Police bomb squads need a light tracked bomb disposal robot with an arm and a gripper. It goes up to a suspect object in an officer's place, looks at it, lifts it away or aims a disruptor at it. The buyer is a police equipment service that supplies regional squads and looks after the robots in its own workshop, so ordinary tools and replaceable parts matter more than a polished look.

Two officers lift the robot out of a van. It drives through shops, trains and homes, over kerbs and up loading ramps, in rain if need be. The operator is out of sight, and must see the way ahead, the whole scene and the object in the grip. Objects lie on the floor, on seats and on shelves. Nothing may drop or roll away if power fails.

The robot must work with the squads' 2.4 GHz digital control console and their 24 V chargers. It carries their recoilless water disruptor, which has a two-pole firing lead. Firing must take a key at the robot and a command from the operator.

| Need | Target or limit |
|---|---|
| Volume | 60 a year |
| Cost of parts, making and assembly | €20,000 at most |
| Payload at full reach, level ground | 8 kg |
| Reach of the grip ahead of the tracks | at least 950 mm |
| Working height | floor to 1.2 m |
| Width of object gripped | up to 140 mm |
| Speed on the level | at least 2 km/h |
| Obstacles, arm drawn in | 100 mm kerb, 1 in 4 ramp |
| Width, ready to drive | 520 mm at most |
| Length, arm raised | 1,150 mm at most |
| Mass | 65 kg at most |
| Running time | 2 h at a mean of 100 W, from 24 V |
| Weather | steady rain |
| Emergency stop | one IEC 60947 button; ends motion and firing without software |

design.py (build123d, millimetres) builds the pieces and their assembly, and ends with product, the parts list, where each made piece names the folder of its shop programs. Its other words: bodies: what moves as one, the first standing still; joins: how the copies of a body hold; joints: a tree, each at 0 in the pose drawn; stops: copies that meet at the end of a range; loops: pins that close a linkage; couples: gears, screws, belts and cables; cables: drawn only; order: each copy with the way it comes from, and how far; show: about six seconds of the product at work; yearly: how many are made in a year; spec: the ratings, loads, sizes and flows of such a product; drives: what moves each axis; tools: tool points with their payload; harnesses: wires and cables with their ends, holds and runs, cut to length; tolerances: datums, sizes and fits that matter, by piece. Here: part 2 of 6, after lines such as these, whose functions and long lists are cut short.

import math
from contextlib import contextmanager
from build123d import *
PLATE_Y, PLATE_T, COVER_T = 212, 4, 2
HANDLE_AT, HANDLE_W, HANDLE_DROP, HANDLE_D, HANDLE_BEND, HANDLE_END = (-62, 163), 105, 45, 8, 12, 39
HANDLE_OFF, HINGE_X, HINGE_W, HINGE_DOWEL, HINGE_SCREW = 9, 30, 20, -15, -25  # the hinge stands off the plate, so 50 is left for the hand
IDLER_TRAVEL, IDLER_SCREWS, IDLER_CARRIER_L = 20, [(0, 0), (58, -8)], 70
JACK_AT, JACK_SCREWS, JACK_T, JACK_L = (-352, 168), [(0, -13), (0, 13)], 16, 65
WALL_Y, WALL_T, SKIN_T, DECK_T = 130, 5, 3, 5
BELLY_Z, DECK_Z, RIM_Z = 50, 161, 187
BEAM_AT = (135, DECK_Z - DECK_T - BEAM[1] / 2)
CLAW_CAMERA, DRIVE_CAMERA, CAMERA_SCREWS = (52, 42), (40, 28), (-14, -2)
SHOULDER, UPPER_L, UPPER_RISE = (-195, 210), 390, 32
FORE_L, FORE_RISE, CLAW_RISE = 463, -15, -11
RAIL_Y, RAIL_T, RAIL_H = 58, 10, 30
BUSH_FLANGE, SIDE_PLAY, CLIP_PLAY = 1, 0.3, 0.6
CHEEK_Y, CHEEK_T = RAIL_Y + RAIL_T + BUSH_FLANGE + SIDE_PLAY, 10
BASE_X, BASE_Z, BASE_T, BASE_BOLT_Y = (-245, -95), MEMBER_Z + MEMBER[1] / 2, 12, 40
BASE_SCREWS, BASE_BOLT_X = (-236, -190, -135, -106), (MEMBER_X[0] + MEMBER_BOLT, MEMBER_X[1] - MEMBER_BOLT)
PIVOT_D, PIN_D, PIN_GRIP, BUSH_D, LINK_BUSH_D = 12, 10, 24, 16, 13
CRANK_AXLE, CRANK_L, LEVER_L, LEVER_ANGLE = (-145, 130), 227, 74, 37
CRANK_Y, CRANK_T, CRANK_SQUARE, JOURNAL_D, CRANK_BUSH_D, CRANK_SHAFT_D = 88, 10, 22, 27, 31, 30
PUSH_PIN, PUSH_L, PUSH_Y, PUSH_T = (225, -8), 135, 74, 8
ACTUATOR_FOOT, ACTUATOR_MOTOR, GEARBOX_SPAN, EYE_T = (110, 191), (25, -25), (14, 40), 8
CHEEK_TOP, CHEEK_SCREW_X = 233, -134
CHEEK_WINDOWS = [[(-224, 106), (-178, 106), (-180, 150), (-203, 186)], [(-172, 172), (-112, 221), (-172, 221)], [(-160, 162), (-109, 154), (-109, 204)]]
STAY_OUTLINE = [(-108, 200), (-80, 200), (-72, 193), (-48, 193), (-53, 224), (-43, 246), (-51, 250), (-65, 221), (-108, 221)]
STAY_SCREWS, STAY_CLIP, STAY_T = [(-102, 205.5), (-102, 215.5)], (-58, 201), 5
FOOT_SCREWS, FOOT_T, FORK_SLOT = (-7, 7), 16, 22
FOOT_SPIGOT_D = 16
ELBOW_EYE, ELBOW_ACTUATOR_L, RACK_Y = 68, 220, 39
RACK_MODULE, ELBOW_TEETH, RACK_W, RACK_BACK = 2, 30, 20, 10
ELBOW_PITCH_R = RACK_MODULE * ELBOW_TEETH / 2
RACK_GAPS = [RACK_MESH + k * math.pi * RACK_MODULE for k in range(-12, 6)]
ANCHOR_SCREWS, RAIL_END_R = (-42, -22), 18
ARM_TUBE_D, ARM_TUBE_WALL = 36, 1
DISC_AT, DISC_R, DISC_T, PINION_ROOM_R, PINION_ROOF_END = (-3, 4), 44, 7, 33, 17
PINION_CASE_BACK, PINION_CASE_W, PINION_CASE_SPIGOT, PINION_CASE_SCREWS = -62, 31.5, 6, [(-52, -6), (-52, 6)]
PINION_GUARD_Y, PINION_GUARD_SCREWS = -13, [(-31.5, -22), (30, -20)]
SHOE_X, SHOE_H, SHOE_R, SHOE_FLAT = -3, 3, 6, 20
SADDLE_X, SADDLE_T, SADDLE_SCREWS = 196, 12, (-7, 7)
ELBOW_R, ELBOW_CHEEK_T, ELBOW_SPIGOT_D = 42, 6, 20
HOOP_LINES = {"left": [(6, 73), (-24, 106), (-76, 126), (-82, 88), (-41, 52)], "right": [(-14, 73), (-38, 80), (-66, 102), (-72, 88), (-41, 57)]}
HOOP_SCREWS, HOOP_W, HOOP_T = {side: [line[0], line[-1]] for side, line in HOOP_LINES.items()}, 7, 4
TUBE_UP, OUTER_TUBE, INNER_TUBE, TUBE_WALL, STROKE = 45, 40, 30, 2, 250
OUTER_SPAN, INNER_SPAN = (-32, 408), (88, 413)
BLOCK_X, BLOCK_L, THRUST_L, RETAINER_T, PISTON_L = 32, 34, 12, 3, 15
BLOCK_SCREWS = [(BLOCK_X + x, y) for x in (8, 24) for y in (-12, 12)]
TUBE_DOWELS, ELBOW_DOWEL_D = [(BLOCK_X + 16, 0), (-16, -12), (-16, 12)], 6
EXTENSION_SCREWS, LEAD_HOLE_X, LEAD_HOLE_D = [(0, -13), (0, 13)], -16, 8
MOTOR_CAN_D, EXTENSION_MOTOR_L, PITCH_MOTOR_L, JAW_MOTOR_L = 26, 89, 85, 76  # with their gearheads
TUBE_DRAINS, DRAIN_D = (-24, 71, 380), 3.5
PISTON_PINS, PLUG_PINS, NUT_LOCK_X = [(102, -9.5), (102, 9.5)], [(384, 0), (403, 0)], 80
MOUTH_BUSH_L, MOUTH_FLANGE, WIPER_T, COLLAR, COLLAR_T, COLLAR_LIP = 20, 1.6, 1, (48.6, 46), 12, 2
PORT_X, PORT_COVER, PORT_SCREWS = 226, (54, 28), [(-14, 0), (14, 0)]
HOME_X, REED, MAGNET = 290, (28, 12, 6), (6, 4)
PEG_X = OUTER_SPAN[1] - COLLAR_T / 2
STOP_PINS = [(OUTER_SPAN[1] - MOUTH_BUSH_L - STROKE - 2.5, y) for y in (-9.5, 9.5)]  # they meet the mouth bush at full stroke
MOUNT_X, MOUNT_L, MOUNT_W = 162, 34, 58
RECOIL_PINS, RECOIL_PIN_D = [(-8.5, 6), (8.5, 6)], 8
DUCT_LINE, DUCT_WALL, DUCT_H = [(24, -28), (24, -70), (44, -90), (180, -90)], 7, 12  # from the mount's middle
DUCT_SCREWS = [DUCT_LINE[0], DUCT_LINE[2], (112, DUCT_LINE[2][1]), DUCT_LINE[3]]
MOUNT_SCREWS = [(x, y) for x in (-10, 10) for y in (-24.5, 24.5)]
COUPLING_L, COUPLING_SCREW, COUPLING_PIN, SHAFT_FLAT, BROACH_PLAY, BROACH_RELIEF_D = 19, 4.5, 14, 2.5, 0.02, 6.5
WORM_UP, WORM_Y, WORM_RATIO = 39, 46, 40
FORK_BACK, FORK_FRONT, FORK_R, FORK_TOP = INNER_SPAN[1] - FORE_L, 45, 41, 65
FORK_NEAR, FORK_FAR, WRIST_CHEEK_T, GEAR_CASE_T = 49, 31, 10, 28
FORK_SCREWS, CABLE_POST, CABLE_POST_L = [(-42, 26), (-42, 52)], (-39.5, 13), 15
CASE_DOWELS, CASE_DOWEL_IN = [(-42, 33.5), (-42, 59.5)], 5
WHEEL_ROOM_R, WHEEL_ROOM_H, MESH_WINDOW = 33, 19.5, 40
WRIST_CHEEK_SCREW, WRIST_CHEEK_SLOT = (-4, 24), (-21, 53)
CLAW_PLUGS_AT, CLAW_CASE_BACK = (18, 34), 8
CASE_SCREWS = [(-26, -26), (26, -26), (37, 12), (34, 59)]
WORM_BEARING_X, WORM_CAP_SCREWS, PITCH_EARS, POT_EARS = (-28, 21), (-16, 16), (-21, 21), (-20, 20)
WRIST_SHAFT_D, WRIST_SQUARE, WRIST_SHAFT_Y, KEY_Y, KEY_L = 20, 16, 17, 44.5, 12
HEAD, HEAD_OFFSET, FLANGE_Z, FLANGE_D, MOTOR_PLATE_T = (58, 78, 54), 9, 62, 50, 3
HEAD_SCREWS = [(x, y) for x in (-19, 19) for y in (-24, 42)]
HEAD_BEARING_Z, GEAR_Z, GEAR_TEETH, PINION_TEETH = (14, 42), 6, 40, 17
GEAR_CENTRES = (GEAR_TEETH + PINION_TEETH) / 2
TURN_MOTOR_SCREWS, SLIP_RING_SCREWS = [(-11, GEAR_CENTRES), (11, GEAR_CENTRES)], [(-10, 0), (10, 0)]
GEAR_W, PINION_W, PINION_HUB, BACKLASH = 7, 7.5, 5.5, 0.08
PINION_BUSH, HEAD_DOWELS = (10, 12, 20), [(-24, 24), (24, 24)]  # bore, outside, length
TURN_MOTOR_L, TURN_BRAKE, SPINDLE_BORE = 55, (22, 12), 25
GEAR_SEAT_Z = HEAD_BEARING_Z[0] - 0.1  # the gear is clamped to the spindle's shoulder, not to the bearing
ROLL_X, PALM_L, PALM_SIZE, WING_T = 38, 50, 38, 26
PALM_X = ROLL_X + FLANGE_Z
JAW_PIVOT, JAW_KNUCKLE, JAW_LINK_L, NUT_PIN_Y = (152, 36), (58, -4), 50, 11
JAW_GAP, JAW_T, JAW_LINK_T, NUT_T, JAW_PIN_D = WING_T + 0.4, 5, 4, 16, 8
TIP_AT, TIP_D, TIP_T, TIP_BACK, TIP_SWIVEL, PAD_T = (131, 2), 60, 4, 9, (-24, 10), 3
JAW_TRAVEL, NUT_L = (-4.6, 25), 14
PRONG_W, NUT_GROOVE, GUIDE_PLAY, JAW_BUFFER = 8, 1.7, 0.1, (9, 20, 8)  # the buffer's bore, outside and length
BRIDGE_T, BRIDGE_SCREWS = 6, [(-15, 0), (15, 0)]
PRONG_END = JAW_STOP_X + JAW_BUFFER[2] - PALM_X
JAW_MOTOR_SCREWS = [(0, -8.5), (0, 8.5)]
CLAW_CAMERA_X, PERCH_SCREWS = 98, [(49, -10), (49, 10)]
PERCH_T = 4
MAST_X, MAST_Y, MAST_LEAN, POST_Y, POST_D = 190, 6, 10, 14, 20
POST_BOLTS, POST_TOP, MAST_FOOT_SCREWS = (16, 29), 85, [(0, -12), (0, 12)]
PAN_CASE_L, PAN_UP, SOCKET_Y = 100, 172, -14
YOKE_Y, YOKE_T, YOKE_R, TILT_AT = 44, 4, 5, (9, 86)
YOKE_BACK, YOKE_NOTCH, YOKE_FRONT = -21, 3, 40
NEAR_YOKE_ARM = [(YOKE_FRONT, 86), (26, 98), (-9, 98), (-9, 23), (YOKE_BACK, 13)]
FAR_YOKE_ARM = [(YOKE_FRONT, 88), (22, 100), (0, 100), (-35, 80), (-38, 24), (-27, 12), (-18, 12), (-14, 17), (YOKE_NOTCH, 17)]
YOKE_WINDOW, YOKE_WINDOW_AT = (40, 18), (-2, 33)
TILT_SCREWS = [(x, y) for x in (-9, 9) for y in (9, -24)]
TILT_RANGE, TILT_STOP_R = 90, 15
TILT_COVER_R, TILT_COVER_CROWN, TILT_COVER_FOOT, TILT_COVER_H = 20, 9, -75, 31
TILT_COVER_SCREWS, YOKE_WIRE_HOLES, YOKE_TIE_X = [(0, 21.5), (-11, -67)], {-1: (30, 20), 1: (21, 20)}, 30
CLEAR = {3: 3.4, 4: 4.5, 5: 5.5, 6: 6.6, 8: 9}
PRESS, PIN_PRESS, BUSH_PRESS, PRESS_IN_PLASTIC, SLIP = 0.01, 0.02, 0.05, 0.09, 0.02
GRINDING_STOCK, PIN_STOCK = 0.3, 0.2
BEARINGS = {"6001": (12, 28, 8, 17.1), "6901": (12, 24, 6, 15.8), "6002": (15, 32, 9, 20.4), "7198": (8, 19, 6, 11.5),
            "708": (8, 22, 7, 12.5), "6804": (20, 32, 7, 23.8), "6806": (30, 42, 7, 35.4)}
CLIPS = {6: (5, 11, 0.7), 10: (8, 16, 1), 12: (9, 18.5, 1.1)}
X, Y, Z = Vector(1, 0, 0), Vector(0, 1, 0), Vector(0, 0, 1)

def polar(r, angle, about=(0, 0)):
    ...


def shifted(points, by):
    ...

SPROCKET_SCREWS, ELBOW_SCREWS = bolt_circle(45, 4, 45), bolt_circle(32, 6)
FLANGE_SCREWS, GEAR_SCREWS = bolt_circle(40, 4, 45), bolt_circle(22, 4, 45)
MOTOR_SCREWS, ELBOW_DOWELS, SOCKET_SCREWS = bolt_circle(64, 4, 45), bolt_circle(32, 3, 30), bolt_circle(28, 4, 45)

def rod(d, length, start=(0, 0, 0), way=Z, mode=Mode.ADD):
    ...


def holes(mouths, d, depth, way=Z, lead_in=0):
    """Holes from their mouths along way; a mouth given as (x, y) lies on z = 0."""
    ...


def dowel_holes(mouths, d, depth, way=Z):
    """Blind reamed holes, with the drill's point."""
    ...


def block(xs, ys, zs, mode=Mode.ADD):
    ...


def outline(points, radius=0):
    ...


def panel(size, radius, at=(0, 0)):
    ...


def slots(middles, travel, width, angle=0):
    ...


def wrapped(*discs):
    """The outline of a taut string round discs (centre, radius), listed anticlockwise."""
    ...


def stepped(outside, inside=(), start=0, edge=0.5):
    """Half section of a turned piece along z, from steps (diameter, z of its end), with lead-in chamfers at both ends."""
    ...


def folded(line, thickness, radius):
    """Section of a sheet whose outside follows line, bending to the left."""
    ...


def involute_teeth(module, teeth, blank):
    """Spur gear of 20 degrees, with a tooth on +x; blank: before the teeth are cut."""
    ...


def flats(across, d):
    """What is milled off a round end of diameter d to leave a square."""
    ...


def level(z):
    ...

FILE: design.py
def handle_block(s):
    """About the middle of the hinge, on its side s. The ear stops the handle's leg square to the plate"""
    inner, outer, ear, leg = HINGE_X - HINGE_W / 2, HINGE_X + HINGE_W / 2, HANDLE_W / 2 + 3.5, HANDLE_D / 2 + 0.05
    foot, top, height = HINGE_SCREW - 6, 14, HANDLE_OFF + 7
    with BuildSketch() as sketch:
        add(outline([(s * x, y) for x, y in ((inner, foot), (outer, foot), (outer, leg), (ear, leg), (ear, top), (inner, top))]))
        fillet([v for v in sketch.vertices() if abs(v.Y - leg) > 1], 2)
        with Locations((s * (outer + 2), leg - 2)):
            Circle(3.5, mode=Mode.SUBTRACT)  # the cutter's way out of the corner
    extrude(sketch.sketch, height)
    block((-ear, ear), (foot, -8), (HANDLE_OFF + 1, height), Mode.SUBTRACT)
    block((-ear, ear), (-6, top), (0, 1.5), Mode.SUBTRACT)  # clear of the track's edge
    holes([(s * inner, 0, HANDLE_OFF)], HANDLE_D + 0.5, HINGE_W, s * X)
    holes([(s * HINGE_X, HINGE_SCREW)], 6, height)
    holes([(s * HINGE_X, HINGE_DOWEL)], 4 - PIN_PRESS, height)


def make_handle_block():
    with BuildPart() as part:
        handle_block(1)
    return part.part


def make_mirrored_handle_block():
    with BuildPart() as part:
        handle_block(-1)
    return part.part


def make_jack_block():
    with BuildPart() as part:
        extrude(panel((16, 40), 2), JACK_T)
        holes(JACK_SCREWS, 6, JACK_T)
        holes([(8, 0, JACK_T / 2 + 1)], 8, 16, -X)
    return part.part


def make_tension_slider():
    with BuildPart() as part:
        extrude(wrapped(*[(screw, 11) for screw in IDLER_SCREWS]), WALL_T)
        holes(IDLER_SCREWS, CLEAR[8], WALL_T)
    return part.part


# ---------------------------------------------------------------- Shoulder

def make_arm_base():
    with BuildPart() as part:
        block(BASE_X, (-CHEEK_Y, CHEEK_Y), (0, BASE_T))
        holes([(x, s * BASE_BOLT_Y) for x in BASE_BOLT_X for s in (-1, 1)], CLEAR[8], BASE_T)
        extrude(panel((100, 50), 12, (sum(BASE_X) / 2, 0)), BASE_T, mode=Mode.SUBTRACT)
        for s in (-1, 1):
            holes([(x, s * CHEEK_Y, BASE_T / 2) for x in BASE_SCREWS], 6, 15, -s * Y)
    return part.part


def make_shoulder_cheek():
    front, back = BASE_X
    with BuildPart() as part:
        extrude(wrapped(((front + 4, BASE_Z + 4), 4), ((back - 4, BASE_Z + 4), 4), ((back - 4, CHEEK_TOP - 4), 4), (SHOULDER, CHEEK_TOP - SHOULDER[1])), CHEEK_T)
        for window in CHEEK_WINDOWS:
            extrude(outline(window, 5), CHEEK_T, mode=Mode.SUBTRACT)
        holes([SHOULDER], PIVOT_D, CHEEK_T)
        holes([CRANK_AXLE], CRANK_BUSH_D, CHEEK_T)
        holes(STAY_SCREWS, CLEAR[4], CHEEK_T)
        holes([(CHEEK_SCREW_X, CHEEK_TOP, CHEEK_T / 2)], 5, 12, -Y)
        holes([(x, BASE_Z + BASE_T / 2) for x in BASE_SCREWS], CLEAR[6], CHEEK_T)
    return part.part


def make_harness_stay():
    """Holds the arm's harness up off the deck; unplugged, the harness hangs over its horn."""
    with BuildPart() as part:
        extrude(outline(STAY_OUTLINE, 3), STAY_T)
        holes([*STAY_SCREWS, STAY_CLIP], 4, STAY_T)
    return part.part


def flanged_bush(bore, d, length, flange_d, flange_t):
    """The flange lies below z = 0. The bore has its final size here, but is reamed again once the bush is pressed in"""
    revolve(stepped([(flange_d, 0), (d + BUSH_PRESS, length)], [(bore, length)], -flange_t, 0.3))


def make_pivot_bush():
    with BuildPart() as part:
        flanged_bush(PIVOT_D, BUSH_D, RAIL_T, 22, BUSH_FLANGE)
    return part.part


def make_crank_bush():
    with BuildPart() as part:
        flanged_bush(JOURNAL_D, CRANK_BUSH_D, CHEEK_T, 38, 2)
    return part.part


def make_link_bush():
    with BuildPart() as part:
        flanged_bush(PIN_D, LINK_BUSH_D, PUSH_T, 17, PUSH_Y - RAIL_Y - RAIL_T - SIDE_PLAY)
    return part.part


def make_tilt_bush():
    with BuildPart() as part:
        flanged_bush(PIVOT_D, 14, YOKE_T, 18, 0.9)
    return part.part


def clip_pin(d, grip, blank):
    """Headed pin with a DIN 6799 groove; the head lies below z = 0. blank: before it is hardened and ground."""
    (groove, _, t), shank, seat = CLIPS[d], d - 0.04 + (PIN_STOCK if blank else 0), grip + CLIP_PLAY
    revolve(stepped([(d + 4, 0), (shank, seat), (groove, seat + t + 0.05), (shank, grip + 3.5)], start=-2.5, edge=0.4))


def make_shoulder_pin(blank=False):
    with BuildPart() as part:
        clip_pin(PIVOT_D, 2 * (CHEEK_Y + CHEEK_T), blank)
    return part.part


def make_elbow_pin(blank=False):
    with BuildPart() as part:
        clip_pin(PIVOT_D, 2 * (RAIL_Y + RAIL_T), blank)
    return part.part


def make_clevis_pin(blank=False):
    with BuildPart() as part:
        clip_pin(PIN_D, PIN_GRIP, blank)
    return part.part


def make_nut_pin(blank=False):
    with BuildPart() as part:
        clip_pin(6, NUT_T + 2 * JAW_LINK_T + 0.4, blank)
    return part.part


def make_crank_shaft():
    shoulder, end = CHEEK_Y - 2 - SIDE_PLAY, CRANK_Y + CRANK_T - 0.6
    with BuildPart() as part:
        revolve(stepped([(JOURNAL_D - 0.06, -shoulder), (CRANK_SHAFT_D, shoulder), (JOURNAL_D - 0.06, end)], start=-end))
        for s in (-1, 1):
            extrude(level(s * CRANK_Y) * flats(CRANK_SQUARE - 0.08, JOURNAL_D), s * CRANK_T, mode=Mode.SUBTRACT)
            holes([(0, 0, s * end)], 8, 19, -s * Z)
    return part.part


def make_crank_lever():
    with BuildPart() as part:
        extrude(wrapped(((0, 0), 24), ((LEVER_L - 26, -10), 14), ((LEVER_L, 0), 11)), EYE_T)
        holes([(LEVER_L - FORK_SLOT - 2, 33.5)], 60, EYE_T)  # room for the actuator's fork with the arm right down
        holes([(0, 0)], CRANK_SHAFT_D + 0.2, EYE_T)
        holes([(LEVER_L, 0)], PIN_D, EYE_T)
    return part.part


def make_crank():
    with BuildPart() as part:
        extrude(wrapped(((0, 0), 26), ((CRANK_L, 0), 12)), CRANK_T)
        extrude(panel((CRANK_SQUARE, CRANK_SQUARE), 3), CRANK_T, mode=Mode.SUBTRACT)
        holes([(CRANK_L, 0)], PIN_D, CRANK_T)
    return part.part


def make_push_link():
    eyes = [(0, 0), (PUSH_L, 0)]
    with BuildPart() as part:
        with BuildSketch() as sketch:
            Rectangle(PUSH_L, 8, align=(Align.MIN, Align.CENTER))
            with Locations(*eyes):
                Circle(11)
            fillet([v for v in sketch.vertices() if abs(v.Y) > 1], 8)
        extrude(amount=PUSH_T)
        holes(eyes, LINK_BUSH_D, PUSH_T)
    return part.part


def make_actuator_foot():
    """Clevis on the deck, whose spigot takes the actuator's thrust; the pin's axis is y."""
    drop, beam = ACTUATOR_FOOT[1] - DECK_Z, BEAM_AT[0] - ACTUATOR_FOOT[0]
    with BuildPart() as part:
        with BuildSketch(Plane.XZ) as side:
            add(outline([(-11, -drop), (beam + 14, -drop), (beam + 14, FOOT_T - drop), (11, FOOT_T - drop), (11, 10), (-11, 10)]))
            fillet([v for v in side.vertices() if v.Y > 0], 9)
        extrude(amount=PIN_GRIP / 2, both=True)
        rod(FOOT_SPIGOT_D - 2 * SLIP, DECK_T, (0, 0, -drop), -Z)
        block((-12, 12), (-EYE_T / 2 - 0.2, EYE_T / 2 + 0.2), (FOOT_T - drop, 12), Mode.SUBTRACT)
        holes([(0, PIN_GRIP / 2, 0)], PIN_D, PIN_GRIP, -Y, 0.5)
        holes([(beam + x, 0, -drop) for x in FOOT_SCREWS], CLEAR[6], FOOT_T)
    return part.part


# ---------------------------------------------------------------- Upper arm and elbow

SHOE_UP = ELBOW_PITCH_R + RACK_BACK + 0.1
ARM_TUBE_SPAN = (ELBOW_EYE + GEARBOX_SPAN[1] + 0.8, UPPER_L + PINION_CASE_BACK)


def rail_outline():
    first, second = [(ELBOW_EYE + x, ELBOW_PITCH_R) for x in ANCHOR_SCREWS]
    with BuildSketch() as sketch:
        Rectangle(UPPER_L, RAIL_H, align=(Align.MIN, Align.CENTER))
        add(wrapped(((0, 0), RAIL_END_R), ((80, 0), 12), (second, 14), (first, 14)))
        with Locations(PUSH_PIN):
            Circle(14)
        fillet([v for v in sketch.vertices() if abs(abs(v.Y) - RAIL_H / 2) < 0.001 and v.X < UPPER_L - 1], 7)
        with Locations((UPPER_L, 0)):
            Circle(RAIL_H / 2)
    return sketch.sketch


def rail(outer_face, inward):
    """The anchor's screws are sunk, as they pass behind the shoulder cheek."""
    extrude(rail_outline(), RAIL_T)
    holes([(0, 0, outer_face)], BUSH_D, RAIL_T, inward, 0.5)
    holes([(UPPER_L, 0, outer_face)], PIVOT_D, RAIL_T, inward, 0.5)
    holes([(*PUSH_PIN, outer_face)], PIN_D, RAIL_T, inward, 0.5)
    holes([(ELBOW_EYE + x, ELBOW_PITCH_R, outer_face) for x in ANCHOR_SCREWS], CLEAR[8], RAIL_T, inward, 4.5)
    holes([(SADDLE_X, y) for y in SADDLE_SCREWS], CLEAR[6], RAIL_T)


def make_left_rail():
    with BuildPart() as part:
        rail(0, Z)
        holes(shifted(PINION_CASE_SCREWS, (UPPER_L, 0)), CLEAR[5], RAIL_T)
    return part.part


def make_right_rail():
    with BuildPart() as part:
        rail(RAIL_T, -Z)
    return part.part


def make_anchor_bar():
    """Spacer between the rails with the clevis of the elbow actuator; the pin's axis is z."""
    back, front = ANCHOR_SCREWS[0] - 8, ANCHOR_SCREWS[1] + 8
    near, far = -RACK_Y - PIN_GRIP / 2, -RACK_Y + PIN_GRIP / 2
    with BuildPart() as part:
        with BuildSketch(Plane.XZ) as plan:
            add(outline([(back, -RAIL_Y), (front, -RAIL_Y), (front, near), (11, near), (11, far), (front, far), (front, RAIL_Y), (back, RAIL_Y)]))
            fillet([v for v in plan.vertices() if abs(v.X - front) < 0.01 and abs(v.Y) < RAIL_Y - 1], 5.5)
        extrude(amount=11, both=True)
        block((-11, 11), (-11, 11), (-RACK_Y - EYE_T / 2 - 0.2, -RACK_Y + EYE_T / 2 + 0.2), Mode.SUBTRACT)
        holes([(0, 0, -RAIL_Y)], PIN_D, RAIL_Y)
        for s in (-1, 1):
            holes([(x, 0, s * RAIL_Y) for x in ANCHOR_SCREWS], 8, 20, -s * Z)
    return part.part


def make_actuator_saddle():
    """Spacer between the rails, with a seat under the arm tube; x runs across the arm."""
    with BuildPart() as part:
        Box(2 * RAIL_Y, RAIL_H - 2, SADDLE_T)
        holes([(RACK_Y, ELBOW_PITCH_R, -SADDLE_T / 2)], ARM_TUBE_D + 1, SADDLE_T)
        for s in (-1, 1):
            holes([(s * RAIL_Y, y, 0) for y in SADDLE_SCREWS], 6, 13, -s * X)
    return part.part


def make_arm_tube():
    """Shuts the elbow actuator's rod and the rack in, from its gearbox to the pinion case; it drains at its low end."""
    start, end = ARM_TUBE_SPAN
    with BuildPart() as part:
        rod(ARM_TUBE_D, end - start, (start, 0, 0), X)
        holes([(start, 0, 0)], ARM_TUBE_D - 2 * ARM_TUBE_WALL, end - start, X)
    return part.part


def make_pinion_case():
    """The elbow's disc, about its pin. Its roof backs the rack's shoe, and the spigot carries the arm tube. Inside"""
    back, top, bottom = PINION_CASE_BACK, DISC_AT[1] + DISC_R, PINION_GUARD_Y
    tunnel, fork_floor = 2 * RACK_BACK + 1.2, RAIL_Y - RACK_Y - PIN_GRIP / 2 - 3
    with BuildPart() as part:
        with BuildSketch() as side:
            with Locations(DISC_AT):
                Circle(DISC_R)
            add(outline([(back, bottom), (DISC_AT[0], bottom), (DISC_AT[0], top), (back, top)]))
            fillet([v for v in side.vertices() if abs(v.Y - bottom) < 0.001 and v.X > back + 1], 9)
        extrude(amount=PINION_CASE_W)
        rod(ARM_TUBE_D - 2 * ARM_TUBE_WALL - 0.3, PINION_CASE_SPIGOT, (back, ELBOW_PITCH_R, RAIL_Y - RACK_Y), -X)
        split(bisect_by=level(PINION_CASE_W), keep=Keep.BOTTOM)
        with BuildSketch(level(DISC_T)):
            Circle(PINION_ROOM_R)
            Rectangle(2 * PINION_ROOM_R, DISC_R, align=(Align.CENTER, Align.MAX))
            with Locations((0, bottom)):
                Rectangle(4 * DISC_R, DISC_R, align=(Align.CENTER, Align.MAX))
            with Locations((0, ELBOW_PITCH_R + tunnel / 2)):
                Rectangle(2 * DISC_R, tunnel, align=Align.MAX)
                Rectangle(DISC_R, tunnel / 2 + RACK_MODULE + 1, align=(Align.MIN, Align.MAX))
            with Locations((PINION_ROOF_END, ELBOW_PITCH_R)):
                Rectangle(DISC_R, DISC_R, align=Align.MIN)
            add(slots([(SHOE_X, SHOE_UP + SHOE_H - SHOE_R)], SHOE_FLAT, 2 * SHOE_R))
        extrude(amount=PINION_CASE_W, mode=Mode.SUBTRACT)
        extrude(level(fork_floor) * slots([(back, ELBOW_PITCH_R)], 44, tunnel), DISC_T, mode=Mode.SUBTRACT)
        block((back - PINION_CASE_SPIGOT, back), (ELBOW_PITCH_R - tunnel / 2, ELBOW_PITCH_R + tunnel / 2), (0, DISC_T), Mode.SUBTRACT)
        holes([(0, 0)], PIVOT_D + 0.1, DISC_T, lead_in=0.5)
        holes(PINION_CASE_SCREWS, 5, 14)
        holes(PINION_GUARD_SCREWS, CLEAR[3], DISC_T)
    return part.part


def make_pinion_guard():
    """Closes the pinion case from below, once the forearm is in."""
    with BuildPart() as part:
        with BuildSketch():
            with Locations(DISC_AT):
                Circle(DISC_R)
            Circle(PINION_ROOM_R, mode=Mode.SUBTRACT)
            split(bisect_by=Plane.XZ.offset(0.3 - PINION_GUARD_Y))
        extrude(amount=PINION_CASE_W - DISC_T)
        holes(PINION_GUARD_SCREWS, 3, 12)
    return part.part

def make_elbow_rack(blank=False):
    """The pitch line is the x axis, through the eye; the teeth point to -y."""
    m, slope = RACK_MODULE, math.tan(math.radians(20))
    half = math.pi * m / 4 + BACKLASH / 2
    gap = outline([(-half - m * slope, -m), (half + m * slope, -m), (half - 1.25 * m * slope, 1.25 * m), (1.25 * m * slope - half, 1.25 * m)])
    with BuildPart() as part:
        block((20, RACK_GAPS[-1] + 4), (-m, RACK_BACK), (-RACK_W / 2, RACK_W / 2))
        with BuildSketch() as tongue:  # it butts on the floor of the actuator's fork
            add(outline([(-FORK_SLOT, -10), (7, -10), (15, -m), (20, -m), (20, RACK_BACK), (-FORK_SLOT, RACK_BACK)]))
            fillet([v for v in tongue.vertices() if 0 < v.X < 20], 7)
        extrude(amount=EYE_T / 2, both=True)
        if not blank:
            with BuildSketch():
                with Locations(*[(x, 0) for x in RACK_GAPS]):
                    add(gap)
            extrude(amount=RACK_W / 2, both=True, mode=Mode.SUBTRACT)
        holes([(0, 0, -EYE_T / 2)], PIN_D, EYE_T)
    return part.part


def make_rack_shoe():
    """Holds the rack in mesh; shoe and teeth run in water-resistant MoS2 grease"""
    with BuildPart() as part:
        extrude(panel((SHOE_FLAT, RACK_W + 3), 1), SHOE_H)
    return part.part


ELBOW_HUB_L = RAIL_Y - BUSH_FLANGE - SIDE_PLAY - OUTER_TUBE / 2 - ELBOW_CHEEK_T
ELBOW_PINION_L = ELBOW_HUB_L - DISC_T
ELBOW_TEETH_Z = RACK_Y - RACK_W / 2 - OUTER_TUBE / 2 - ELBOW_CHEEK_T


def make_elbow_pinion(blank=False):
    stock = GRINDING_STOCK if blank else 0
    with BuildPart() as part:
        revolve(stepped([(ELBOW_SPIGOT_D - 0.04, 0), (44, ELBOW_TEETH_Z + RACK_W), (24, ELBOW_PINION_L)], start=-5))
        extrude(level(ELBOW_TEETH_Z) * involute_teeth(RACK_MODULE, ELBOW_TEETH, blank), RACK_W, Z)
        fillet(part.edges().filter_by(GeomType.CIRCLE).filter_by_position(Axis.Z, ELBOW_TEETH_Z - 0.1, ELBOW_TEETH_Z + 0.1).sort_by(SortBy.RADIUS)[0], 1)
        holes([(0, 0, ELBOW_PINION_L)], BUSH_D - stock, ELBOW_PINION_L + 5, -Z, 0.5 + stock / 2)
        holes(ELBOW_SCREWS, 5, 14)
        dowel_holes([(x, -y) for x, y in ELBOW_DOWELS], ELBOW_DOWEL_D - PIN_PRESS, 8)
    return part.part


def make_elbow_hub():
    with BuildPart() as part:
        revolve(stepped([(ELBOW_SPIGOT_D - 0.04, 0), (42, ELBOW_HUB_L)], [(BUSH_D, ELBOW_HUB_L)], -5))
        holes(ELBOW_SCREWS, 5, 14)
    return part.part


def elbow_cheek(side, outer_face, inward):
    """The screws are sunk, as they pass the rack and the pinion case."""
    extrude(wrapped(((0, 0), ELBOW_R), *[(screw, 8) for screw in HOOP_SCREWS[side]]), ELBOW_CHEEK_T)
    extrude(panel((90, OUTER_TUBE + 4), 5, (42, TUBE_UP)), ELBOW_CHEEK_T)
    holes([(0, 0)], ELBOW_SPIGOT_D, ELBOW_CHEEK_T)
    holes(ELBOW_SCREWS, CLEAR[5], ELBOW_CHEEK_T)
    holes([(x, y + TUBE_UP, outer_face) for x, y in BLOCK_SCREWS], CLEAR[6], ELBOW_CHEEK_T, inward, 3.45)
    holes([(x, y, outer_face) for x, y in HOOP_SCREWS[side]], CLEAR[4], ELBOW_CHEEK_T, inward, 2.25)


def make_left_elbow_cheek():
    """Dowels pass the elbow's torque from the pinion to it, and from it to the tube."""
    with BuildPart() as part:
        elbow_cheek("left", 0, Z)
        holes(ELBOW_DOWELS + shifted(TUBE_DOWELS, (0, TUBE_UP)), ELBOW_DOWEL_D - PIN_PRESS, ELBOW_CHEEK_T)
    return part.part


def make_right_elbow_cheek():
    with BuildPart() as part:
        elbow_cheek("right", ELBOW_CHEEK_T, -Z)
    return part.part


def hoop(side, bend):
    with BuildSketch() as sketch:
        with BuildLine() as line:
            FilletPolyline(*HOOP_LINES[side], radius=bend)
        SlotArc(line.wire(), HOOP_W)
        with Locations(*HOOP_SCREWS[side]):
            Circle(6.5)
    extrude(sketch.sketch, HOOP_T)
    holes(HOOP_SCREWS[side], 4, HOOP_T)


def make_hoop():
    with BuildPart() as part:
        hoop("left", 20)
    return part.part


def make_inner_hoop():
    with BuildPart() as part:
        hoop("right", 7)
    return part.part


# ---------------------------------------------------------------- Forearm: x along the tubes' axis, from the elbow

OUTER_BORE, INNER_BORE = OUTER_TUBE - 2 * TUBE_WALL, INNER_TUBE - 2 * TUBE_WALL


def square(size, xs, radius=0, mode=Mode.ADD):
    """A square prism about the x axis."""
    if radius:
        extrude(Plane.YZ.offset(xs[0]) * panel((size, size), radius), xs[1] - xs[0], mode=mode)
    else:
        block(xs, (-size / 2, size / 2), (-size / 2, size / 2), mode)


def make_outer_tube():
    with BuildPart() as part:
        square(OUTER_TUBE, OUTER_SPAN, TUBE_WALL)
        square(OUTER_BORE, OUTER_SPAN, mode=Mode.SUBTRACT)
        holes([(x, y, -OUTER_TUBE / 2) for x, y in BLOCK_SCREWS], CLEAR[6], OUTER_TUBE)
        holes([(PEG_X, 0, -OUTER_TUBE / 2)], 4.2, OUTER_TUBE)
        holes([(LEAD_HOLE_X, OUTER_TUBE / 2, 0)], LEAD_HOLE_D, TUBE_WALL, -Y)
        holes([(x, -OUTER_TUBE / 2, 0) for x in TUBE_DRAINS], DRAIN_D, TUBE_WALL, Y)
        holes([(MOUNT_X + x, y, -OUTER_TUBE / 2) for x, y in RECOIL_PINS], RECOIL_PIN_D, OUTER_TUBE)
        holes([(x, y, -OUTER_TUBE / 2) for x, y in TUBE_DOWELS], ELBOW_DOWEL_D, TUBE_WALL)
        holes([(PORT_X, 0, -OUTER_TUBE / 2)], 12, TUBE_WALL)
        holes([(PORT_X + x, y, -OUTER_TUBE / 2) for x, y in PORT_SCREWS], 3, TUBE_WALL)
    return part.part


def make_inner_tube():
    with BuildPart() as part:
        square(INNER_TUBE, INNER_SPAN, TUBE_WALL)
        square(INNER_BORE, INNER_SPAN, mode=Mode.SUBTRACT)
        holes([(x, y, -INNER_TUBE / 2) for x, y in PISTON_PINS], 3 - PIN_PRESS, INNER_TUBE)
        holes([(x, y, -INNER_TUBE / 2) for x, y in PLUG_PINS + STOP_PINS], 5 - PIN_PRESS, INNER_TUBE)
        holes([(HOME_X, 0, -INNER_TUBE / 2)], MAGNET[0] + 0.1, TUBE_WALL)
    return part.part


def make_port_cover():
    """Over the hole by which the lead screw is greased with the telescope out."""
    with BuildPart() as part:
        extrude(panel(PORT_COVER, 6), SKIN_T)
        holes(PORT_SCREWS, CLEAR[3], SKIN_T)
    return part.part


def make_screw_block():
    """Carries the extension motor and the lead screw's pair of thrust bearings."""
    end = BLOCK_X + BLOCK_L
    with BuildPart() as part:
        square(OUTER_BORE - 0.3, (BLOCK_X, end), 2)
        holes([(BLOCK_X, 0, 0)], 16, BLOCK_L, X)
        holes([(end, 0, 0)], 19, THRUST_L, -X, 0.3)
        dowel_holes([(*TUBE_DOWELS[0], -OUTER_BORE / 2)], ELBOW_DOWEL_D - PIN_PRESS, 6)
        holes([(BLOCK_X, y, z) for z, y in EXTENSION_SCREWS], CLEAR[3], BLOCK_L, X)
        for s in (-1, 1):
            holes([(x, y, s * OUTER_BORE / 2) for x, y in BLOCK_SCREWS], 6, 11.5, -s * Z)
        holes([(BLOCK_X + 3 + COUPLING_SCREW, 0, 0)], 4.5, OUTER_BORE / 2)  # for the coupling's key
    return part.part


def make_bearing_retainer():
    with BuildPart() as part:
        extrude(panel((34, 35), 4), RETAINER_T)
        holes([(0, 0)], 16, RETAINER_T)
        holes(EXTENSION_SCREWS, CLEAR[3], RETAINER_T)
    return part.part


def make_coupling():
    with BuildPart() as part:
        revolve(stepped([(15, COUPLING_L - 1), (11, COUPLING_L)], [(6, 9), (8, COUPLING_L)], edge=0.3))
        holes([(7.5, 0, COUPLING_SCREW)], 4, 7.5, -X)
        holes([(0, -7.5, COUPLING_PIN)], 3 - PIN_PRESS, 15, Y)  # for the pin that takes the lead screw's pull
    return part.part


def make_piston():
    start = INNER_SPAN[0] - PISTON_L
    with BuildPart() as part:
        square(OUTER_BORE - 0.4, (start, INNER_SPAN[0]), 3)
        square(INNER_BORE - 0.3, (INNER_SPAN[0], INNER_SPAN[0] + 24), 2)
        holes([(start, 0, 0)], 12.5, PISTON_L + 24, X)
        holes([(start, 0, 0)], 18, 24, X)  # M18 x 1.5 for the lead nut
        holes([(NUT_LOCK_X, 0, 0)], 4, OUTER_BORE / 2, -Z)
        dowel_holes([(NUT_LOCK_X, 0, OUTER_BORE / 2)], MAGNET[0] - BUSH_PRESS, MAGNET[1] + 0.5, -Z)
        holes([(x, y, -INNER_TUBE / 2) for x, y in PISTON_PINS], 2.95, INNER_TUBE)
    return part.part


def make_mouth_bush():
    start, end = OUTER_SPAN[1] - MOUTH_BUSH_L, OUTER_SPAN[1]
    with BuildPart() as part:
        square(OUTER_BORE - 0.25, (start, end), 1)
        square(OUTER_TUBE, (end, end + MOUTH_FLANGE), 3)
        square(INNER_TUBE + 0.4, (start, end + MOUTH_FLANGE), mode=Mode.SUBTRACT)
        corner = INNER_TUBE / 2 - 1.7
        holes([(start, y, z) for y in (-corner, corner) for z in (-corner, corner)], 5.5, MOUTH_BUSH_L + MOUTH_FLANGE, X)  # corner reliefs
        holes([(PEG_X, 0, -OUTER_TUBE / 2)], 4.2, OUTER_TUBE)
    return part.part


def make_mouth_wiper():
    """Strips rain and grit off the inner tube"""
    with BuildPart() as part:
        extrude(panel((OUTER_TUBE, OUTER_TUBE), 3), WIPER_T)
        extrude(panel((INNER_TUBE - 0.4, INNER_TUBE - 0.4), TUBE_WALL), WIPER_T, mode=Mode.SUBTRACT)
    return part.part


def make_tube_cap():
    """Cup over the extension motor's tail. With the forearm raised, it drains at its end"""
    mouth, tail = OUTER_SPAN[0], BLOCK_X - EXTENSION_MOTOR_L - 3
    with BuildPart() as part:
        rod(MOTOR_CAN_D + 4.5, mouth - tail + 2, (mouth, 0, 0), -X)
        fillet(part.faces().sort_by(Axis.X)[0].edges(), 2)
        square(OUTER_TUBE, (mouth - 2, mouth), TUBE_WALL)
        square(OUTER_BORE - 0.3, (mouth, mouth + 5), 1)
        holes([(tail, 0, 0)], MOTOR_CAN_D + 1.5, mouth + 5 - tail, X)
        holes([(tail + DRAIN_D / 2 - 0.3, 0, 0)], DRAIN_D, OUTER_TUBE / 2, -Y)
    return part.part


def make_mouth_collar():
    """Cap whose lip shuts the wiper and the mouth bush's flange in; two screws peg it to the tube's walls"""
    with BuildPart() as part:
        back, room = level(-COLLAR_T / 2), COLLAR_T + MOUTH_FLANGE + 0.85 * WIPER_T
        extrude(back * panel(COLLAR, 4), room + COLLAR_LIP)
        extrude(back * panel((OUTER_TUBE + 0.6, OUTER_TUBE + 0.6), 2.6), room, mode=Mode.SUBTRACT)
        extrude(panel((INNER_TUBE + 3, INNER_TUBE + 3), 3), COLLAR_T, mode=Mode.SUBTRACT)
        for s in (-1, 1):
            holes([(s * COLLAR[0] / 2, 0, 0)], 4, 5, -s * X)
    return part.part


def make_tool_mount():
    """Saddle for a recoilless water disruptor; z is up. Four dowels pass a shot's kick to the tube's walls, which bear 12 kN there."""
    with BuildPart() as part:
        extrude(level(0.5 - OUTER_TUBE / 2) * panel((MOUNT_L, MOUNT_W), 2), OUTER_TUBE + 8.5)
        block((-MOUNT_L, MOUNT_L), (-OUTER_TUBE / 2 - 0.1, OUTER_TUBE / 2 + 0.1), (-OUTER_TUBE, OUTER_TUBE / 2), Mode.SUBTRACT)
        holes([(x, y, 0.5 - OUTER_TUBE / 2) for x, y in MOUNT_SCREWS], 4, 12)
        holes([(x, 0, OUTER_TUBE / 2) for x in (-9, 9)], 6, 9)
        holes([(x, -MOUNT_W / 2, up) for x, up in RECOIL_PINS], RECOIL_PIN_D - PIN_PRESS, MOUNT_W, Y)
    return part.part


def duct_plan():
    """Floor and roof of the duct, from its rear corner at the tube round to its front one. The pitch motor runs into their notch."""
    (back, _), (_, corner), (knee_x, outer), (front, _) = DUCT_LINE
    half, inner = DUCT_WALL / 2 + 0.5, -OUTER_TUBE / 2 - 2.5
    tail, far = INNER_SPAN[1] - PITCH_MOTOR_L - 2 - MOUNT_X, -WORM_Y - MOTOR_CAN_D / 2 - 2
    return [(back - half, inner), (back - half, corner - 2), (knee_x - 2, outer - half), (front + half, outer - half),
            (front + half, far), (tail, far), (tail, inner)]


def make_mount_strap():
    """It goes on beside the tube as the floor of the duct for the telescope's cable loop."""
    back, plan = -MOUNT_L / 2, duct_plan()
    with BuildPart() as part:
        extrude(outline([(back, 30), (back, -30), *plan[1:], (-back, plan[0][1]), (-back, 30)], 3), SKIN_T)
        holes(MOUNT_SCREWS, CLEAR[4], SKIN_T)
        holes(DUCT_SCREWS, 3, SKIN_T)
    return part.part


def make_duct_wall():
    """With the cover, it keeps the loop in at any pitch of the forearm"""
    with BuildPart() as part:
        with BuildSketch():
            for a, b in zip(DUCT_LINE, DUCT_LINE[1:]):
                add(wrapped((a, DUCT_WALL / 2), (b, DUCT_WALL / 2)))
        extrude(amount=DUCT_H)
        holes(DUCT_SCREWS, CLEAR[3], DUCT_H)
    return part.part


def make_duct_cover():
    with BuildPart() as part:
        extrude(outline(duct_plan(), 3), COVER_T)
        holes(DUCT_SCREWS, CLEAR[3], COVER_T)
    return part.part


# ---------------------------------------------------------------- Wrist

def make_wrist_block():
    end = INNER_SPAN[1]
    with BuildPart() as part:
        block((end, end + 16), (-27, OUTER_TUBE / 2), (-FORK_NEAR, FORK_FAR))
        square(INNER_BORE - 0.3, (end - 38, end), 2)
        holes([(x, y, -INNER_TUBE / 2) for x, y in PLUG_PINS], 5 - PIN_PRESS, INNER_TUBE)
        for z, way in ((-FORK_NEAR, Z), (FORK_FAR, -Z)):
            holes([(FORE_L + x, y - TUBE_UP, z) for x, y in FORK_SCREWS], 6, 20, way)
        holes([(FORE_L + x, y - TUBE_UP, FORK_FAR) for x, y in CASE_DOWELS], 4 - PIN_PRESS, CASE_DOWEL_IN + 1, -Z)
    return part.part


def fork_outline(nose=0):
    """The gear case has a flat front for the worm's cap; the other cheek has a nose."""
    flat = [] if nose else [((FORK_FRONT - 3, 16), 3)]
    return wrapped(((0, 0), FORK_R), *flat, ((FORK_FRONT + nose - 3, FORK_TOP - 3), 3), ((FORK_BACK + 2, FORK_TOP - 2), 2), ((FORK_BACK + 3, 13), 3))


def make_wrist_cheek():
    """The near side of the fork; the bearing goes in from z = 10."""
    with BuildPart() as part:
        extrude(fork_outline(nose=12), WRIST_CHEEK_T)
        holes([(0, 0)], 27, WRIST_CHEEK_T)
        holes([(0, 0, WRIST_CHEEK_T)], 32 - PRESS, 7, -Z, 0.5)
        holes(FORK_SCREWS, CLEAR[6], WRIST_CHEEK_T)
        holes([(x, 0) for x in POT_EARS], 3, WRIST_CHEEK_T)
        holes([WRIST_CHEEK_SCREW], 5, WRIST_CHEEK_T)
        extrude(slots([WRIST_CHEEK_SLOT], 20, 7), 2, mode=Mode.SUBTRACT)
    return part.part


def make_gear_case():
    worm = WORM_Y - FORK_FAR
    with BuildPart() as part:
        extrude(fork_outline(), GEAR_CASE_T)
        holes([(0, 0)], 27, GEAR_CASE_T)
        holes([(0, 0)], 32 - PRESS, 7, Z, 0.5)
        with BuildSketch(level(GEAR_CASE_T)):  # the wheel's room opens squarely into the worm's bore
            Circle(WHEEL_ROOM_R)
            RectangleRounded(MESH_WINDOW, WHEEL_ROOM_R, 8.5, align=(Align.CENTER, Align.MIN))
        extrude(amount=-WHEEL_ROOM_H, mode=Mode.SUBTRACT)
        holes([(FORK_FRONT, WORM_UP, worm)], 22, FORK_FRONT - WORM_BEARING_X[0], -X, 0.5)  # H7: the bearings slide in
        holes([(FORK_BACK, WORM_UP, worm)], 16, 25, X)
        holes(FORK_SCREWS, CLEAR[6], GEAR_CASE_T)
        holes(CASE_DOWELS, 4 + SLIP, CASE_DOWEL_IN + 1)
        holes([(x, y, GEAR_CASE_T) for x, y in CASE_SCREWS], 3, 9, -Z)
        holes([(*CABLE_POST, GEAR_CASE_T)], 4, 10, -Z)
        holes([(FORK_BACK, WORM_UP + y, worm) for y in PITCH_EARS], 3, 8, X)
        holes([(FORK_FRONT, WORM_UP + y, worm) for y in WORM_CAP_SCREWS], 4, 11, -X)
    return part.part


def make_gear_cover():
    with BuildPart() as part:
        extrude(fork_outline(), COVER_T)
        holes([(0, 0)], 14.6, COVER_T)
        holes(FORK_SCREWS, 11, COVER_T)
        holes(CASE_SCREWS, CLEAR[3], COVER_T)
        holes([CABLE_POST], CLEAR[4], COVER_T)
    return part.part


def make_worm_coupling(blank=False):
    """Its broached bore drives by the flats of the motor's shaft and the worm, and it floats between their shoulders"""
    with BuildPart() as part:
        revolve(stepped([(11, COUPLING_L - 0.2)], start=0.2, edge=0.3))
        with BuildSketch():
            Circle(SHAFT_FLAT if blank else 3 + BROACH_PLAY)
            split(bisect_by=Plane.YZ.offset(SHAFT_FLAT + BROACH_PLAY), keep=Keep.BOTTOM)
        extrude(amount=COUPLING_L, mode=Mode.SUBTRACT)
    return part.part


def make_worm_cap():
    """Takes the worm's thrust; the spigot points to -z."""
    spigot = FORK_FRONT - WORM_BEARING_X[1] - BEARINGS["708"][2] - 0.1
    with BuildPart() as part:
        extrude(panel((25, 42), 6), 4)
        rod(21.9, spigot, way=-Z)
        holes([(0, 0, -spigot)], 17, 2)
        holes([(0, y) for y in WORM_CAP_SCREWS], CLEAR[4], 4)
    return part.part


def make_wrist_shaft():
    """Hollow for the claw's wires; z is the distance from the arm's middle plane."""
    end = FORK_FAR + GEAR_CASE_T + COVER_T + 1
    with BuildPart() as part:
        revolve(stepped([(WRIST_SHAFT_D - 0.4, FORK_FAR), (WRIST_SHAFT_D + PRESS, 54), (25, 57), (14, end)], [(8, end)], WRIST_SHAFT_Y))
        lead_in = [(WRIST_SQUARE / 2 - 1, WRIST_SHAFT_Y), (WRIST_SHAFT_D / 2, WRIST_SHAFT_Y), (WRIST_SHAFT_D / 2, WRIST_SHAFT_Y + 3)]
        revolve(Plane.XZ * outline(lead_in), mode=Mode.SUBTRACT)
        extrude(level(WRIST_SHAFT_Y) * flats(WRIST_SQUARE - 0.08, WRIST_SHAFT_D), FORK_FAR - WRIST_SHAFT_Y, mode=Mode.SUBTRACT)
        for s in (-1, 1):  # DIN 6885 keys 6 x 6
            extrude(Plane.YZ.offset(s * WRIST_SHAFT_D / 2 - s * 3.5) * slots([(0, KEY_Y)], KEY_L, 6, 90), 3.6, s * X, mode=Mode.SUBTRACT)
    return part.part


def make_claw_case():
    """Holds the roll motor and slip ring; z is the pitch axis."""
    near, far, front, r = -HEAD[1] / 2 - HEAD_OFFSET, HEAD[1] / 2 - HEAD_OFFSET, ROLL_X - MOTOR_PLATE_T, HEAD[0] / 2
    with BuildPart() as part:
        with BuildSketch(level(near)):
            with Locations((-CLAW_CASE_BACK, 0)):
                Circle(r)
                Rectangle(front + CLAW_CASE_BACK, 2 * r, align=(Align.MIN, Align.CENTER))
        extrude(amount=HEAD[1])
        rod(23.5, FORK_NEAR + FORK_FAR, (0, 0, -FORK_NEAR))
        rod(WRIST_SHAFT_D + PRESS, 7, (0, 0, -FORK_NEAR), -Z)
        with BuildSketch(Plane.YZ.offset(front)):
            with Locations((0, -GEAR_CENTRES / 2 - 0.5)):
                SlotCenterToCenter(GEAR_CENTRES - 1, 31, rotation=90)
        extrude(amount=-TURN_MOTOR_L - 2, mode=Mode.SUBTRACT)
        holes([(front, 0, -GEAR_CENTRES)], TURN_BRAKE[0] + 2, TURN_MOTOR_L + TURN_BRAKE[1] + 0.5, -X)
        extrude(level(FORK_FAR) * panel((WRIST_SQUARE, WRIST_SQUARE), 3.1), WRIST_SHAFT_Y - FORK_FAR - 0.4, mode=Mode.SUBTRACT)
        holes([(0, 0, 0)], 9, WRIST_SHAFT_Y)
        holes([(0, 0, -FORK_NEAR - 7)], 6, 8)
        holes([(0, r, 23)], 5, r - WRIST_SQUARE / 2, -Y)
        holes([(front, x, -y) for x, y in HEAD_SCREWS], 4, 12, -X)
    return part.part


# ---------------------------------------------------------------- Turning unit

def make_turning_head():
    rear, front = HEAD_BEARING_Z
    with BuildPart() as part:
        extrude(panel(HEAD, 4, (0, HEAD_OFFSET)), HEAD[2])
        extrude(wrapped(((0, 0), 23), ((0, GEAR_CENTRES), 15)), rear, mode=Mode.SUBTRACT)
        holes([(0, 0)], 38, HEAD[2])
        holes([(0, 0, rear)], 42 - PRESS, 7, Z, 0.5)
        holes([(0, 0, HEAD[2])], 42 - PRESS, HEAD[2] - front, -Z, 0.5)
        holes([(0, GEAR_CENTRES, rear)], PINION_BUSH[1], PINION_BUSH[2] + 2, Z, 0.3)
        dowel_holes(HEAD_DOWELS, 4 - PIN_PRESS, 9)
        holes(HEAD_SCREWS, CLEAR[4], HEAD[2])
        holes([(x, y, HEAD[2]) for x, y in HEAD_SCREWS], 8, 5, -Z)
        holes([(-HEAD[0] / 2, y, x - ROLL_X) for x, y in PERCH_SCREWS], 4, 9.5, X)
    return part.part


def make_spindle():
    with BuildPart() as part:
        revolve(stepped([(13.96, GEAR_SEAT_Z), (30 + PRESS, HEAD_BEARING_Z[1] + 7), (35, HEAD[2] + 1), (FLANGE_D, FLANGE_Z)],
                        [(8, 24), (SPINDLE_BORE, FLANGE_Z)], GEAR_Z))
        holes([(x, y, GEAR_SEAT_Z) for x, y in GEAR_SCREWS], 3, 8)
        holes([(x, y, FLANGE_Z) for x, y in FLANGE_SCREWS], 5, FLANGE_Z - HEAD[2] - 1, -Z)
    return part.part


def make_spindle_gear(blank=False):
    width = GEAR_SEAT_Z - GEAR_Z
    with BuildPart() as part:
        extrude(involute_teeth(1, GEAR_TEETH, blank), GEAR_W, Z)
        rod(34, width)
        holes([(0, 0, width)], 14, width, -Z, 0.5)
        holes(GEAR_SCREWS, CLEAR[3], width)
    return part.part


def make_pinion(blank=False):
    """Its journal runs in a long bush in the head, which takes the tooth force off the motor's shaft."""
    journal, end = PINION_BUSH[0] - SLIP + (GRINDING_STOCK if blank else 0), PINION_W + PINION_BUSH[2] + 1
    with BuildPart() as part:
        extrude(involute_teeth(1, PINION_TEETH, blank), PINION_W, Z)
        rod(14, PINION_HUB, way=-Z)
        with BuildSketch(level(-PINION_HUB)):  # broached to the motor's shaft and its flat
            Circle(SHAFT_FLAT if blank else 3 + BROACH_PLAY)
            split(bisect_by=Plane.YZ.offset(SHAFT_FLAT + BROACH_PLAY), keep=Keep.BOTTOM)
        extrude(amount=PINION_HUB + PINION_W, mode=Mode.SUBTRACT)
        revolve(stepped([(journal, end)], [(2 * SHAFT_FLAT if blank else BROACH_RELIEF_D, end)], PINION_W, 0))
        chamfer(part.faces().sort_by(Axis.Z)[-1].outer_wire().edges(), 0.5)
        holes([(7, 0, -PINION_HUB / 2)], 3, 7, -X)
    return part.part


def make_motor_plate():
    with BuildPart() as part:
        extrude(panel(HEAD, 4, (0, HEAD_OFFSET)), MOTOR_PLATE_T)
        holes([(0, 0)], 10, MOTOR_PLATE_T)
        holes([(0, GEAR_CENTRES)], 12, MOTOR_PLATE_T)
        holes(HEAD_SCREWS, CLEAR[4], MOTOR_PLATE_T)
        holes(HEAD_DOWELS, 4, MOTOR_PLATE_T)
        holes(TURN_MOTOR_SCREWS, CLEAR[3], MOTOR_PLATE_T)
        holes(SLIP_RING_SCREWS, 3, MOTOR_PLATE_T)
    return part.part


# ---------------------------------------------------------------- Claw

def make_palm():
    """z runs along the claw from the flange, y across the jaws. Two prongs guide the nut, and keep side loads off the spindle."""
    pivot, groove = JAW_PIVOT[0] - PALM_X, NUT_T / 2 - NUT_GROOVE + GUIDE_PLAY
    with BuildPart() as part:
        extrude(panel((PALM_SIZE, PALM_SIZE), 3), PALM_L)
        for s in (-1, 1):
            ys = sorted((s * (JAW_PIVOT[1] - 9), s * (JAW_PIVOT[1] + 9)))
            block((-WING_T / 2, WING_T / 2), ys, (pivot - 14, pivot + 9))
            block(sorted((s * groove, s * PALM_SIZE / 2)), (-PRONG_W / 2, PRONG_W / 2), (PALM_L, PRONG_END))
        block((-WING_T / 2, WING_T / 2), (-JAW_PIVOT[1], JAW_PIVOT[1]), (pivot - 14, PALM_L))
        holes([(0, 0)], SPINDLE_BORE + 0.1, PALM_L - 4, Z, 0.5)
        holes([(0, 0)], 10, PALM_L)
        holes([(0, 0, PRONG_END)], JAW_BUFFER[1] + 2, JAW_BUFFER[2] + 0.5, -Z)
        holes([(x, y, PRONG_END) for x, y in BRIDGE_SCREWS], 4, 17, -Z)
        holes(JAW_MOTOR_SCREWS, CLEAR[3], PALM_L)
        holes(FLANGE_SCREWS, CLEAR[5], PALM_L)
        holes([(-WING_T / 2, s * JAW_PIVOT[1], pivot) for s in (-1, 1)], JAW_PIN_D, WING_T, X)
    return part.part


def make_jaw_nut():
    with BuildPart() as part:
        extrude(panel((NUT_L, 34), 4), NUT_T / 2, both=True)
        holes([(-NUT_L / 2, 0, 0)], 8, NUT_L, X)
        holes([(0, s * NUT_PIN_Y, -NUT_T / 2) for s in (-1, 1)], 6, NUT_T)
        with Locations((0, 0, -NUT_T / 2), (0, 0, NUT_T / 2)):
            Box(NUT_L, PRONG_W + GUIDE_PLAY, 2 * NUT_GROOVE, mode=Mode.SUBTRACT)
    return part.part


def make_guide_bridge():
    """Ties the prongs' ends and backs the buffer. The buffer doesn't turn with the spindle, so the nut can't lock on it"""
    with BuildPart() as part:
        extrude(panel((PALM_SIZE + 2, JAW_BUFFER[1]), 4), BRIDGE_T)
        holes(BRIDGE_SCREWS, CLEAR[4], BRIDGE_T)
    return part.part


def make_jaw_plate():
    """The two slopes under its nose end the tip's swivel."""
    rear, front = TIP_SWIVEL
    ridge = polar((TIP_BACK - 0.2) / math.cos(math.radians((front - rear) / 2)), (front + rear) / 2 - 90, TIP_AT)
    nose = polar(13, front, ridge)
    with BuildPart() as part:
        extrude(outline([(-9, -9), (66, -13), polar(-36, rear, ridge), ridge, nose, (nose[0], 9), (92, 22), (-9, 9)], 6), JAW_T)
        holes([(0, 0), JAW_KNUCKLE, TIP_AT], CLEAR[5], JAW_T)
    return part.part


def make_jaw_tip():
    """Round shoe that swivels on its pin, along y, to lie flat on the load; z points to the load."""
    with BuildPart() as part:
        rod(TIP_D, TIP_T, (0, 0, TIP_BACK))
        extrude(level(-7) * panel((14, WING_T), 1), TIP_BACK + 7)
        holes([(0, -WING_T / 2, 0)], JAW_PIN_D, WING_T, Y)
    return part.part


def make_jaw_pad():
    with BuildPart() as part:
        rod(TIP_D, PAD_T)
    return part.part


def make_jaw_pin():
    with BuildPart() as part:
        revolve(stepped([(JAW_PIN_D - 0.05, JAW_GAP / 2)], start=-JAW_GAP / 2, edge=0.3))
        holes([(0, 0, -JAW_GAP / 2)], 5, JAW_GAP)
    return part.part


def make_jaw_sleeve():
    with BuildPart() as part:
        revolve(stepped([(14, NUT_T / 2)], [(JAW_PIN_D, NUT_T / 2)], -NUT_T / 2, 0.3))
    return part.part


def make_jaw_link():
    with BuildPart() as part:
        extrude(wrapped(((0, 0), 6.5), ((JAW_LINK_L, 0), 7.5)), JAW_LINK_T)
        holes([(0, 0)], 6, JAW_LINK_T)
        holes([(JAW_LINK_L, 0)], JAW_PIN_D, JAW_LINK_T)
    return part.part


def make_camera_perch():
    """Plate on the turning head that carries the claw camera; z is up."""
    with BuildPart() as part:
        extrude(panel((70, 36), 4, (76, 0)), PERCH_T)
        holes([(x, y, PERCH_T) for x, y in PERCH_SCREWS], CLEAR[4], PERCH_T, -Z, 2.25)
        holes([(CLAW_CAMERA_X + x, 0) for x in CAMERA_SCREWS], CLEAR[4], PERCH_T, Z, 2.25)
    return part.part


# ---------------------------------------------------------------- Mast, camera head and rack

def make_mast_foot():
    """Clevis on the lid; with its two bolts out, the mast comes off for transport."""
    with BuildPart() as part:
        extrude(panel((24, 34), 2, (-3, 0)), 36)
        block((-20, 20), (-6.05, 6.05), (3, 36), Mode.SUBTRACT)
        holes(MAST_FOOT_SCREWS, 5, 10)
        for up in POST_BOLTS:
            x, z = polar(up, 90 + MAST_LEAN)
            holes([(x, 0, z)], CLEAR[5], 17, -Y)
            holes([(x, 0, z)], 5, 17, Y)
    return part.part


def make_mast_post():
    with BuildPart() as part:
        revolve(stepped([(POST_D - 0.05, POST_TOP)], start=POST_BOLTS[0] - 7))
        for ys in ((6, 12), (-12, -6)):
            block((-12, 12), ys, (0, POST_BOLTS[1] + 12), Mode.SUBTRACT)
        holes([(0, -6, z) for z in POST_BOLTS], 5.1, 12, Y)
        holes([(-POST_D / 2, 0, POST_TOP - 8)], 5, POST_D, X)
    return part.part

def make_pan_case():
    """Holds the pan motor and slip ring; z = 0 is its top."""
    seat = POST_TOP - (PAN_UP - MOTOR_PLATE_T - PAN_CASE_L)
    with BuildPart() as part:
        extrude(panel((48, HEAD[1]), 4, (0, HEAD_OFFSET)), -PAN_CASE_L)
        extrude(panel((31, 66), 12, (0, 11)), -78, mode=Mode.SUBTRACT)
        holes(HEAD_SCREWS, 4, 12, -Z)
        holes([(0, POST_Y, -PAN_CASE_L)], POST_D, seat, Z, 0.5)
        holes([(0, SOCKET_Y, -PAN_CASE_L)], 12.2, PAN_CASE_L - 78)
        holes([(-13.5, 5, -PAN_CASE_L)], DRAIN_D, PAN_CASE_L - 78)  # on the side to which the mast leans
        holes([(x, y + SOCKET_Y, -PAN_CASE_L) for x, y in SOCKET_SCREWS], 3, 8)
        holes([(24, POST_Y, seat - 8 - PAN_CASE_L)], CLEAR[5], 24, -X)
    return part.part


def yoke_line():
    top = TILT_AT[1] + TILT_COVER_CROWN + TILT_COVER_R + 1
    return [(-YOKE_Y - YOKE_T, top), (-YOKE_Y - YOKE_T, 0), (YOKE_Y + YOKE_T, 0), (YOKE_Y + YOKE_T, top)]


def make_yoke():
    """x forward, z up; the tilt motor sits outside the arm at +y."""
    out, bend = YOKE_Y + YOKE_T, YOKE_Y - YOKE_R
    floor = [(YOKE_FRONT, -bend), (YOKE_FRONT, bend), (YOKE_BACK, bend), (YOKE_BACK, -19), (YOKE_NOTCH, 4 - bend), (YOKE_NOTCH, -bend)]
    with BuildPart() as part:
        extrude(outline(floor), 2 * YOKE_T)
        for arm, y in ((NEAR_YOKE_ARM, -out - 1), (FAR_YOKE_ARM, bend)):
            extrude(Plane.XZ.offset(y) * outline([*arm, (arm[-1][0], -5), (YOKE_FRONT, -5)], 4), out + 1 - bend)
        rod(2 * TILT_COVER_R, out + 1 - bend, (TILT_AT[0], bend, TILT_AT[1] + TILT_COVER_CROWN), Y)
        extrude(Plane.YZ * folded(yoke_line(), YOKE_T, YOKE_R), 60, both=True, mode=Mode.INTERSECT)
        extrude(Plane.XZ.offset(YOKE_Y) * panel(YOKE_WINDOW, 3, YOKE_WINDOW_AT), YOKE_T, mode=Mode.SUBTRACT)
        holes([(0, 0)], 22, YOKE_T)
        extrude(slots([(FLANGE_D / 4, 0)], FLANGE_D / 2 + 2, 6), YOKE_T, mode=Mode.SUBTRACT)  # drains the bung over the flange's low edge
        holes(FLANGE_SCREWS, CLEAR[5], YOKE_T)
        holes([(TILT_AT[0], -out, TILT_AT[1])], 14, 2 * out, Y)
        for s, (x, z) in YOKE_WIRE_HOLES.items():
            holes([(x, s * YOKE_Y, z)], 8, YOKE_T, s * Y)
        holes([(x, YOKE_Y, z) for x, z in shifted(TILT_SCREWS + TILT_COVER_SCREWS, TILT_AT)], 3, YOKE_T, Y)
        with BuildSketch(Plane.XZ.offset(YOKE_Y)):  # the ends of this slot stop the tilt
            with BuildLine() as way:
                CenterArc(TILT_AT, TILT_STOP_R, -90 - TILT_RANGE, 2 * TILT_RANGE)
            SlotArc(way.edge(), 4.4)
        extrude(amount=YOKE_T, mode=Mode.SUBTRACT)
    return part.part


def tilt_cover_outline(inset=0):
    corners = [((s * (TILT_COVER_R - 7), TILT_COVER_FOOT + 7), 7 - inset) for s in (-1, 1)]
    return wrapped(((0, TILT_COVER_CROWN), TILT_COVER_R - inset), *corners)
